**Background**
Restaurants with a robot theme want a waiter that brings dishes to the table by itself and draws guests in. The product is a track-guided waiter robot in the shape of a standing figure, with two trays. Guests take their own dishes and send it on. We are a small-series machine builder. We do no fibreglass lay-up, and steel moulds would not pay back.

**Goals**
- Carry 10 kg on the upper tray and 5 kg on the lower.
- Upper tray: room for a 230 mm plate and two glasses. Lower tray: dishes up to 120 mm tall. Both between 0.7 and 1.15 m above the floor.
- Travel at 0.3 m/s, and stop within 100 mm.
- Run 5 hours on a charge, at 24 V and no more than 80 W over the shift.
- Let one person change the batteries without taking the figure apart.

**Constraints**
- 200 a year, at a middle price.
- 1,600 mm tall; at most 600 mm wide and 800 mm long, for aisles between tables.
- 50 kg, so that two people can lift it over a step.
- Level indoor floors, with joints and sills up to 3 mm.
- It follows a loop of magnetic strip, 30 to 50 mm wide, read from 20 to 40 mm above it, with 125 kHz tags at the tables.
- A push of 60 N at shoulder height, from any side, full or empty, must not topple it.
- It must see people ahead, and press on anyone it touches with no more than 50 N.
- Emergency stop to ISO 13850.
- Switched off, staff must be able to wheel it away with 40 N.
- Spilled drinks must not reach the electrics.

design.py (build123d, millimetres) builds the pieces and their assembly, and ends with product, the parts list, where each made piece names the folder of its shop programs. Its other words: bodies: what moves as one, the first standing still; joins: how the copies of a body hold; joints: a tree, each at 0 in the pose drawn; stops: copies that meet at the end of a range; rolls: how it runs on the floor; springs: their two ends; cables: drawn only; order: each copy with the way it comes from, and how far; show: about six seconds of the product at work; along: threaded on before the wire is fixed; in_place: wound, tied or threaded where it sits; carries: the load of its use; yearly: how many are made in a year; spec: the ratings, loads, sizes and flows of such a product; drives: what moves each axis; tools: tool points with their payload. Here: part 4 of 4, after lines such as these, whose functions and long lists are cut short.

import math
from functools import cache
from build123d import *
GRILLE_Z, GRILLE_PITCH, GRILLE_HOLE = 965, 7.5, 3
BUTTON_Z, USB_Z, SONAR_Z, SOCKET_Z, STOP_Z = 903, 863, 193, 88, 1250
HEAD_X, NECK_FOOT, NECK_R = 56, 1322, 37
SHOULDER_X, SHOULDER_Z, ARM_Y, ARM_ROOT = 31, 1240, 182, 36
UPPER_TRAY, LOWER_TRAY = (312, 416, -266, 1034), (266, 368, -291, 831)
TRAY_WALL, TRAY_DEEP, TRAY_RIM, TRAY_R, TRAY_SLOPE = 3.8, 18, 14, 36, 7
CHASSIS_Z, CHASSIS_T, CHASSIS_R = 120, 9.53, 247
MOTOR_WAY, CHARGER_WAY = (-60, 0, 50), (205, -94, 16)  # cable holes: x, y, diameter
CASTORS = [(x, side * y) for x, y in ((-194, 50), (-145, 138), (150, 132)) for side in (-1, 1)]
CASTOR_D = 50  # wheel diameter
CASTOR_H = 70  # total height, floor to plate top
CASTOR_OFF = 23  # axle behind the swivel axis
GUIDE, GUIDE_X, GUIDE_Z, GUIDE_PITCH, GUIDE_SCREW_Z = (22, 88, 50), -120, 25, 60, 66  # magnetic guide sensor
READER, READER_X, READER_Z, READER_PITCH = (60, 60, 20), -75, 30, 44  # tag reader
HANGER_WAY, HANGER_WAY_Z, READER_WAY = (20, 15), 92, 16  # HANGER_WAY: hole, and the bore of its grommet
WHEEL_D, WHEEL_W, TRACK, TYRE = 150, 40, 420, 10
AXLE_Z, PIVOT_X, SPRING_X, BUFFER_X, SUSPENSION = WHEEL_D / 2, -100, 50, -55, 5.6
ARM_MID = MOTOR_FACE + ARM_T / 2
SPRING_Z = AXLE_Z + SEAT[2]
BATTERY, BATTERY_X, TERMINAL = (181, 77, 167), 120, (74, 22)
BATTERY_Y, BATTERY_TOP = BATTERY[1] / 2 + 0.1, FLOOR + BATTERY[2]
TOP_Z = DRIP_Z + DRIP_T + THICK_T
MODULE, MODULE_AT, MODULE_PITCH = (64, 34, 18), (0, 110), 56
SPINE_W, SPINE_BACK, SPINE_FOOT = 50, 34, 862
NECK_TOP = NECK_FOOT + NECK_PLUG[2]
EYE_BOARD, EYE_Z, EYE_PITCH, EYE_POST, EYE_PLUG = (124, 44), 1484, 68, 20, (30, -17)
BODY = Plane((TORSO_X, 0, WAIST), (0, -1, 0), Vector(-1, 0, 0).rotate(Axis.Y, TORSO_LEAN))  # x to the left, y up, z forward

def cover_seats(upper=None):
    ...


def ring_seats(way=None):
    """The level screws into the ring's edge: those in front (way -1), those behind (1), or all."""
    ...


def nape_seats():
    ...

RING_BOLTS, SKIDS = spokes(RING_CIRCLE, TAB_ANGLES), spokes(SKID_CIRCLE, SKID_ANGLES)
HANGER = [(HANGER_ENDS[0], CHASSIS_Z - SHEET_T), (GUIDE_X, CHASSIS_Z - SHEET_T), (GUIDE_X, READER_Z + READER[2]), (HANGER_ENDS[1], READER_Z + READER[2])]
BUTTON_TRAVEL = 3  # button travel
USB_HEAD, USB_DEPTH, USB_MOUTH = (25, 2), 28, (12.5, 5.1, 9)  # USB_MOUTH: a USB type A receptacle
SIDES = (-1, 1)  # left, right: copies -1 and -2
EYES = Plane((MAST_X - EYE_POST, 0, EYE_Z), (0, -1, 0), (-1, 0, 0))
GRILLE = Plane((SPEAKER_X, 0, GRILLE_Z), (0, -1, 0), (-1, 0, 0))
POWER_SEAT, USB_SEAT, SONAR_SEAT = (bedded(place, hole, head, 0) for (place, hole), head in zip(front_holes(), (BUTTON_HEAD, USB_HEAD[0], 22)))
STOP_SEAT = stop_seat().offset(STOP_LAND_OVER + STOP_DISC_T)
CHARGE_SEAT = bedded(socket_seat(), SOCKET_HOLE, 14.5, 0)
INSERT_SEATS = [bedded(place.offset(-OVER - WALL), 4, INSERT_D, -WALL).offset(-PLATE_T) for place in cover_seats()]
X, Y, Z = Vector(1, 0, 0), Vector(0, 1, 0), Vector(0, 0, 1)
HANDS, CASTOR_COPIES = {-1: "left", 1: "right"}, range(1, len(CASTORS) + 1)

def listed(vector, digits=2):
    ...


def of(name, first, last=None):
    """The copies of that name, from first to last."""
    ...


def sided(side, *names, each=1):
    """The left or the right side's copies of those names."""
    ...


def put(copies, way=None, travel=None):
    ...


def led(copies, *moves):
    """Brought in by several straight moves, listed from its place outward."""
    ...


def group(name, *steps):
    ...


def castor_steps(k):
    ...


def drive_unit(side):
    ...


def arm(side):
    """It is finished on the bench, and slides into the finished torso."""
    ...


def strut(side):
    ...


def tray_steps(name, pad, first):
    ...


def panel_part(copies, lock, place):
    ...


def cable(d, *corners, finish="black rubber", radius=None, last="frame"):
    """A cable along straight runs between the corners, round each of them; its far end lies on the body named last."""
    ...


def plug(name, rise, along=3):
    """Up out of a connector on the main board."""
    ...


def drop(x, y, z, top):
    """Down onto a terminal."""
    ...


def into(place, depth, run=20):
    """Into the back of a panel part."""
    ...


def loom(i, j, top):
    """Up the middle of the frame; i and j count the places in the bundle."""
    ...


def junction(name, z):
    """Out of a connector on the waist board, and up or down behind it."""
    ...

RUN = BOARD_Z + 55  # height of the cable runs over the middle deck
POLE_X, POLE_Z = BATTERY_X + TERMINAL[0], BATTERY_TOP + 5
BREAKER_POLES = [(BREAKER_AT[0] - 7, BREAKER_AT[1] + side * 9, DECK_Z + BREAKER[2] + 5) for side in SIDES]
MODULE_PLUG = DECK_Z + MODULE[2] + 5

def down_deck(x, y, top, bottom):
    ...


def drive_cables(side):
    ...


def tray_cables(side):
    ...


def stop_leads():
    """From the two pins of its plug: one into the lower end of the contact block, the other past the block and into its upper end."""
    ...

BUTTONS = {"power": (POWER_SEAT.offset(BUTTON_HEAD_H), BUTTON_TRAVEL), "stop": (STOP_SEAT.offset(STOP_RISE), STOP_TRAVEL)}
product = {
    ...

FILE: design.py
    "joints": [
        *({"name": f"{HANDS[side]} suspension", "type": "hinge", "on": "frame", "moves": f"{HANDS[side]} swing", "at": [PIVOT_X, side * ARM_MID, AXLE_Z], "axis": [0, -1, 0],
           "range": [-SUSPENSION, SUSPENSION]} for side in SIDES),
        *({"name": f"{HANDS[side]} wheel", "type": "hinge", "on": f"{HANDS[side]} swing", "moves": f"{HANDS[side]} wheel", "at": [0, side * TRACK / 2, AXLE_Z], "axis": [0, -1, 0]} for side in SIDES),
        *({"name": f"{name} button", "type": "slide", "on": "frame", "moves": f"{name} button", "at": listed(place.origin), "axis": listed(-place.z_dir, 5),
           "range": [0, travel]} for name, (place, travel) in BUTTONS.items()),
        *({"name": f"castor swivel {k}", "type": "hinge", "on": "frame", "moves": f"castor {k}", "at": [x, y, CASTOR_H - 6], "axis": [0, 0, 1]} for k, (x, y) in enumerate(CASTORS, 1)),
        *({"name": f"castor wheel {k}", "type": "hinge", "on": f"castor {k}", "moves": f"castor wheel {k}", "at": [x + CASTOR_OFF, y, CASTOR_D / 2], "axis": [0, -1, 0]} for k, (x, y) in enumerate(CASTORS, 1)),
    ],
    "stops": [{"joint": f"{HANDS[side]} suspension", "at": way * SUSPENSION, "between": sided(side, "Swing arm", stop)} for side in SIDES for way, stop in ((-1, "Stop washer"), (1, "Buffer"))],
    "springs": [{"copy": sided(side, "Suspension spring")[0], "from": [f"{HANDS[side]} swing", [SPRING_X, side * ARM_MID, SPRING_Z]], "to": ["frame", [SPRING_X, side * ARM_MID, CHASSIS_Z]]} for side in SIDES],
    # 60 W at 3000 rpm is 0.19 N m; through 51:1 at 73 % that is 7 N m at 59 rpm, of which the gearhead bears 5 for good and 10 for a moment.
    "drives": [{"joint": f"{HANDS[side]} wheel", "by": sided(side, "Gear motor", "Motor shaft"), "rated": 5, "peak": 10, "speed": 350, "brake": False} for side in SIDES],
    "rolls": {"along": [-1, 0, 0], "wheels": [*([f"{HANDS[side]} wheel", *sided(side, "Tyre")] for side in SIDES), *([f"castor wheel {k}", f"Castor wheel-{k}"] for k in CASTOR_COPIES)]},
    "tools": [{"on": f"{name} tray-1", "at": [x, 0, z - TRAY_DEEP + TRAY_WALL], "payload_kg": kg} for name, (_, _, x, z), kg in (("Upper", UPPER_TRAY, 10), ("Lower", LOWER_TRAY, 5))],
    "carries": [{"on": ["Upper tray-1"], "newtons": 100}, {"on": ["Lower tray-1"], "newtons": 50}],
    # Rails
    #   24 V battery: two 12 V 20 Ah blocks in series, 15 A breaker, 10 A fuse on the main board. A 2 A charger, not part of the robot, feeds it through the socket and a diode.
    #   24 V motors: from the battery rail through the motor relay, 2 x 2.5 A rated; each driver is set to limit at 4.5 A. The relay stays off while the charger is plugged in.
    #   24 V switched: from the battery rail through a 1.1 A fuse and the power button, 0.6 A: converter, relay coils, guide sensor, sonar, the button's lamp.
    #   5 V: converter on the main board, 2 A: controller, tag reader, infrared sensors, release switches, eyes, radio, voice module.
    # Loads
    #   Each gear motor: its driver, by one 6 mm cable (3 x 0.75 mm2 and five Hall leads) that a gland grips on the deck.
    #   Each driver: relay rail by a 6 mm cable (2 x 1.5 mm2); speed, direction, enable, Hall pulses and current monitor by a 4 mm cable to the controller, which limits it to 0.3 m/s.
    #   Contact: the motors' current tells the thrust. At 35 N over the running drag, before a tyre slips or a castor lifts, the controller drops the motor relay and waits for a release switch.
    #   Stop button: an emergency stop, whose positive-opening break contact feeds a self-holding relay, and through that the motor relay's coil. Both drop, and stay off when the button is released. The controller reads this,
    #     clears the speeds, and picks the relay up again only when a release switch is touched; it also reads the motor rail, and won't start on a welded contact.
    #     While the robot moves, a flat hand on either release switch halts it too.
    #   Brake: when the motor relay drops (stopped, switched off, flat), its break contact and the brake relay put 10 ohm across the motor rail, into which the motors generate through the drivers' diodes:
    #     1.1 m/s2, 60 mm and 3 J from 0.3 m/s with full trays. After 1.5 s the brake relay drops too, and staff wheel the robot with about 30 N. It is made for level floors, and has no holding brake.
    #     Before each run the controller drops the motor relay once, and starts only if the resistor empties the motor rail at once.
    #   Infrared sensors: they look ahead and down over the robot's whole width, from the upper tray's height to the floor, and see the lower tray's level from 90 mm ahead of its edge.
    #   Guide sensor, tag reader, sonar: supply and a signal of 0 to 5 V each, by a cable of their own. The robot runs only forward, round a loop of magnetic strip.
    #   Stop button, eyes, two infrared sensors, two release switches: plugged into the waist board, which one 6 mm trunk (8 x 0.34 mm2) joins to the main board.
    #   Eyes: a transistor on the main board. Speaker and USB socket: the voice module. Radio and voice modules: serial lines. There is no fan.
    #   Staff choose the table and read the charge on a tablet, not part of the robot, over the radio. On each board, sockets that differ in voltage or duty differ in kind.
    # Plugs, the battery lugs with their boots, the ties along the frame, the braided sleeves in the arms and the edging in the decks' cable holes are not drawn
    "cables": [
        cable(4.5, *drop(POLE_X, TERMINAL[1] - BATTERY_Y, POLE_Z, POLE_Z + 24)[::-1], *drop(POLE_X, BATTERY_Y - TERMINAL[1], POLE_Z, POLE_Z + 24)),
        cable(4.5, *drop(POLE_X, -BATTERY_Y - TERMINAL[1], POLE_Z, RUN)[::-1], *drop(*BREAKER_POLES[0], RUN), finish="red rubber"),
        cable(4.5, *plug("battery", 55, -2), *drop(*BREAKER_POLES[1], RUN), finish="red rubber"),
        cable(4.5, *plug("battery", 62, 5), *drop(POLE_X, BATTERY_Y + TERMINAL[1], POLE_Z, RUN + 8)),
        cable(4, *plug("charger", 45), (190, CHARGER_WAY[1], RUN - 10), (190, CHARGER_WAY[1], 240), (*CHARGER_WAY[:2], 170), (*CHARGER_WAY[:2], SOCKET_Z + 4), *into(CHARGE_SEAT, 18, 42)),
        *(c for side in SIDES for c in drive_cables(side) + tray_cables(side)),
        cable(4, *plug("guide", 40), *down_deck(10, -7, RUN - 12, 230), (READER_X, -5, 170), (READER_X, -5, HANGER_WAY_Z), (GUIDE_X + 12, 0, HANGER_WAY_Z), *drop(GUIDE_X - 15, 0, GUIDE_Z + GUIDE[2], HANGER_WAY_Z)),
        cable(4, *plug("reader", 34), *down_deck(12, 0, RUN - 18, 242), (READER_X, 3, 182), (READER_X, 1, HANGER[-1][1])),
        cable(4, *plug("sonar", 28), *down_deck(10, 7, RUN - 24, 270), *into(SONAR_SEAT, 26, 50)),
        cable(4, *drop(0, MODULE_AT[1], MODULE_PLUG, RUN + 30)[::-1], *loom(-2, 0, USB_Z - 50), *into(USB_SEAT, USB_DEPTH, 40)),
        cable(4, *plug("power button", 70), *loom(-1, 0, BUTTON_Z - 60), *into(POWER_SEAT, 37, 30)),
        cable(3, *drop(8, MODULE_AT[1], MODULE_PLUG, RUN + 10)[::-1], *loom(0, 1, GRILLE_Z), into(GRILLE, 32)[1]),
        cable(6, *plug("trunk", 80), *loom(2, 0, TOP_Z + 60), *junction("trunk", SPINE_FOOT - 60)[::-1]),
        *stop_leads(),
        cable(4, *junction("eyes", SHOULDER_Z - 70), (HEAD_X, 0, NECK_FOOT - 40), (HEAD_X, 0, NECK_TOP + 30), *into(EYES.shift_origin(EYES.from_local_coords(EYE_PLUG)), 0, 45)),
        *(cable(4, *plug(name, 40), *drop(-8, side * MODULE_AT[1], MODULE_PLUG, RUN - 12)) for name, side in (("radio", -1), ("voice", 1))),
    ],
    "order": [
        put("Chassis plate-1"),
        group("floor sensors", put("Sensor hanger-1"), put("Hanger grommet-1", -X, 20), put("Guide sensor-1", -X, 50), put(of("Guide screw", 1, 2), X, 90), put("Tag reader-1", -Z, 30), put(of("Reader screw", 1, 2), Z, 80)),
        put("@floor sensors", -Z, 30), put(of("Hanger screw", 1, 2), -Z, 110),
        put(of("Pivot block", 1, 2), -Z, 130), put(of("Block screw", 1, 8), Z, 30), put(of("Buffer", 1, 2), -Z, 140), put(of("Pillar", 1, 4), Z, 30), put(of("Pillar screw", 1, 4), -Z, 150),
        put(of("Spring rod", 1, 2), -Z, 150), put(of("Rod nut", 1, 2), Z, 230), put(of("Suspension spring", 1, 2), -Z, 130),
        *(step for side in SIDES for step in (drive_unit(side), put(f"@{HANDS[side]} drive", -Z, 160), put(sided(side, "Pivot pin"), Y * side, 130))),
        put(of("Pin clip", 1, 2), -Z, 90), put(of("Stop washer", 1, 2), -Z, 40), put(of("Stop nut", 1, 2), -Z, 40),
        *(step for k in CASTOR_COPIES for step in castor_steps(k)), put(of("Skid", 1, len(SKIDS)), -Z, 130), put(of("Skid screw", 1, len(SKIDS)), Z, 40),
        put(of("Battery clip", 1, 6), Z, 230), put(of("Clip screw", 1, 12), Z, 230), put("Battery-1", Z, 230), put("Battery-2", Z, 230),
        put("Battery cover-1", Z, 60), put(of("Tie screw", 1, 2), Z, 230),
        group("electronics deck", put("Middle deck-1"), put(of("Cable gland", 1, 2), Z, 20), put(of("Motor driver", 1, 2) + ["Radio module-1", "Voice module-1", "Circuit breaker-1"], Z, 50), put(of("Lug screw", 1, 10), Z, 50),
              put(of("Board standoff", 1, 6), Z, 50), put(of("Standoff screw", 1, 6), -Z, 20), put("Main board-1", Z, 50), put(of("Board screw", 1, 6), Z, 50),
              put(of("Pillar", 5, 8), Z, 50), put(of("Pillar screw", 5, 8), -Z, 30)),
        put("@electronics deck", Z, 30), put(of("Deck screw", 1, 4), Z, 240),
        group("lower frame", put("Top deck-1"), put(of("Frame post", 1, 4), Z, 20), put("Waist plate-1", Z, 20), put(of("Waist lug", 1, 2), X, 80), put("Speaker bracket-1", -X, 60), put(of("Bracket screw", 1, 2), Z, 20),
              put("Speaker-1", -X, 60), put(of("Speaker screw", 1, 4), -X, 30), put("Drip roof-1", -Z, 30), put("Loom grommet-1", -Z, 30)),
        put("@lower frame", Z, 20), put(of("Deck screw", 5, 8), Z, 490),
        group("skirt", put("Skirt ring-1"), put("Skirt front-1", -X, 290), *panel_part("Sonar-1", "Sonar nut-1", SONAR_SEAT), put("Skirt back-1", X, 290),
              *(put(copy, place.z_dir, 100) for copy, place in zip(of("Skirt screw", 1, len(ring_seats())), ring_seats())),
              *(put(copy, -place.z_dir, 30) for copy, place in zip(of("Shell insert", 1, len(INSERT_SEATS)), INSERT_SEATS)), put("Left overskirt-1", -Y, 290), put("Right overskirt-1", Y, 290)),
        put("@skirt", Z, 1020), put(of("Ring screw", 1, len(RING_BOLTS)), -Z, 150),
        *panel_part(["Power switch-1", "Power button-1"], "Button nut-1", POWER_SEAT),
        *panel_part(["USB socket-1", "USB cap-1"], "USB nut-1", USB_SEAT),
        *panel_part("Charging socket-1", "Socket nut-1", CHARGE_SEAT),
        group("face", put("Head front-1"), put("Visor-1", X, 100), put("Head rib-1", X, 20)),
        group("eyes", put("Head mast-1"), put("Mast grommet-1", -Z, 20), put(of("Eye standoff", 1, 2), -X, 20), put(of("Eye screw", 1, 2), X, 70), put("Eye board-1", -X, 20), put(of("Eye screw", 3, 4), -X, 20)),
        group("back", put("Torso back-1"), put("Stop disc-1", STOP_SEAT.z_dir, 60), put(["Stop switch-1", "Stop button-1"], STOP_SEAT.z_dir, 60),
              put("Stop switch nut-1", -STOP_SEAT.z_dir, 140), put("Stop contacts-1", -STOP_SEAT.z_dir, 140)),
        group("front", put("Torso front-1"), put("Grille membrane-1", -BODY.z_dir, 130), put(of("Flank rib", 1, 2) + of("Collar rib", 1, 2), -BODY.z_dir, 60)),
        group("upper body", put("Spine post-1"), put("Spine plate-1", X, 20), put("Torso plate-1", Z, 200), put("Shoulder plate-1", Z, 20), put("Neck post-1", Z, 40), put("Neck plate-1", Z, 20),
              put("Neck grommet-1", -Z, 30), put(of("Waist standoff", 1, 4), X, 70), put("Waist board-1", X, 70), put(of("Waist board screw", 1, 4), X, 70),
              put("Neck plug-1", Z, 20), put("@eyes", Z, 20), put(of("Neck screw", 1, 3), Z, 200), put("@face", -X, 200), put("Head back-1", X, 100),
              *(put(copy, place.z_dir, 100) for copy, place in zip(of("Nape screw", 1, 2), nape_seats())),
              put("@front", BODY.z_dir, 400), put("@back", -BODY.z_dir, 200),
              *(led(f"{HANDS[side].title()} rib pad-1", Y * side * 12, -X * 300) for side in SIDES), *arm(-1), *arm(1)),
        put("@upper body", Z, 230), put(of("Waist screw", 1, 4), X, 250), {**put("Waist seal-1"), "in_place": "poured"},
        *strut(-1), *strut(1), *tray_steps("Upper tray", "Tray frame", 1), *tray_steps("Lower tray", "Tray batten", 5),
        put("Upper cover-1", X, 200), put("Lower cover-1", X, 80),
        *(put(copy, place.z_dir, 200) for copy, place in zip(of("Cover screw", 1, len(INSERT_SEATS)), cover_seats())),
    ],
    "show": [
        {"move": {"power button": BUTTON_TRAVEL}, "seconds": 0.2},
        {"move": {"power button": 0}, "light": True, "seconds": 0.3},
        {"move": {"roll": 300}, "seconds": 1.3},
        {"move": {"roll": 400, "left suspension": 3, "right suspension": 3}, "seconds": 0.4},
        {"move": {"roll": 500, "left suspension": 0, "right suspension": 0}, "seconds": 0.4},
        {"move": {"roll": 700}, "seconds": 0.9},
        {"light": True, "seconds": 0.8},
        {"move": {"roll": 900, **{f"castor swivel {k}": 25 if x < 0 else -25 for k, (x, _) in enumerate(CASTORS, 1)}}, "seconds": 0.9},
        {"move": {"roll": 1100, **{f"castor swivel {k}": 0 for k in CASTOR_COPIES}}, "seconds": 0.9},
    ],
    "spec": {"grams": 50000, "size": [None, None, 1600], "volts": 24, "watts": 80, "run_hours": 5},
}
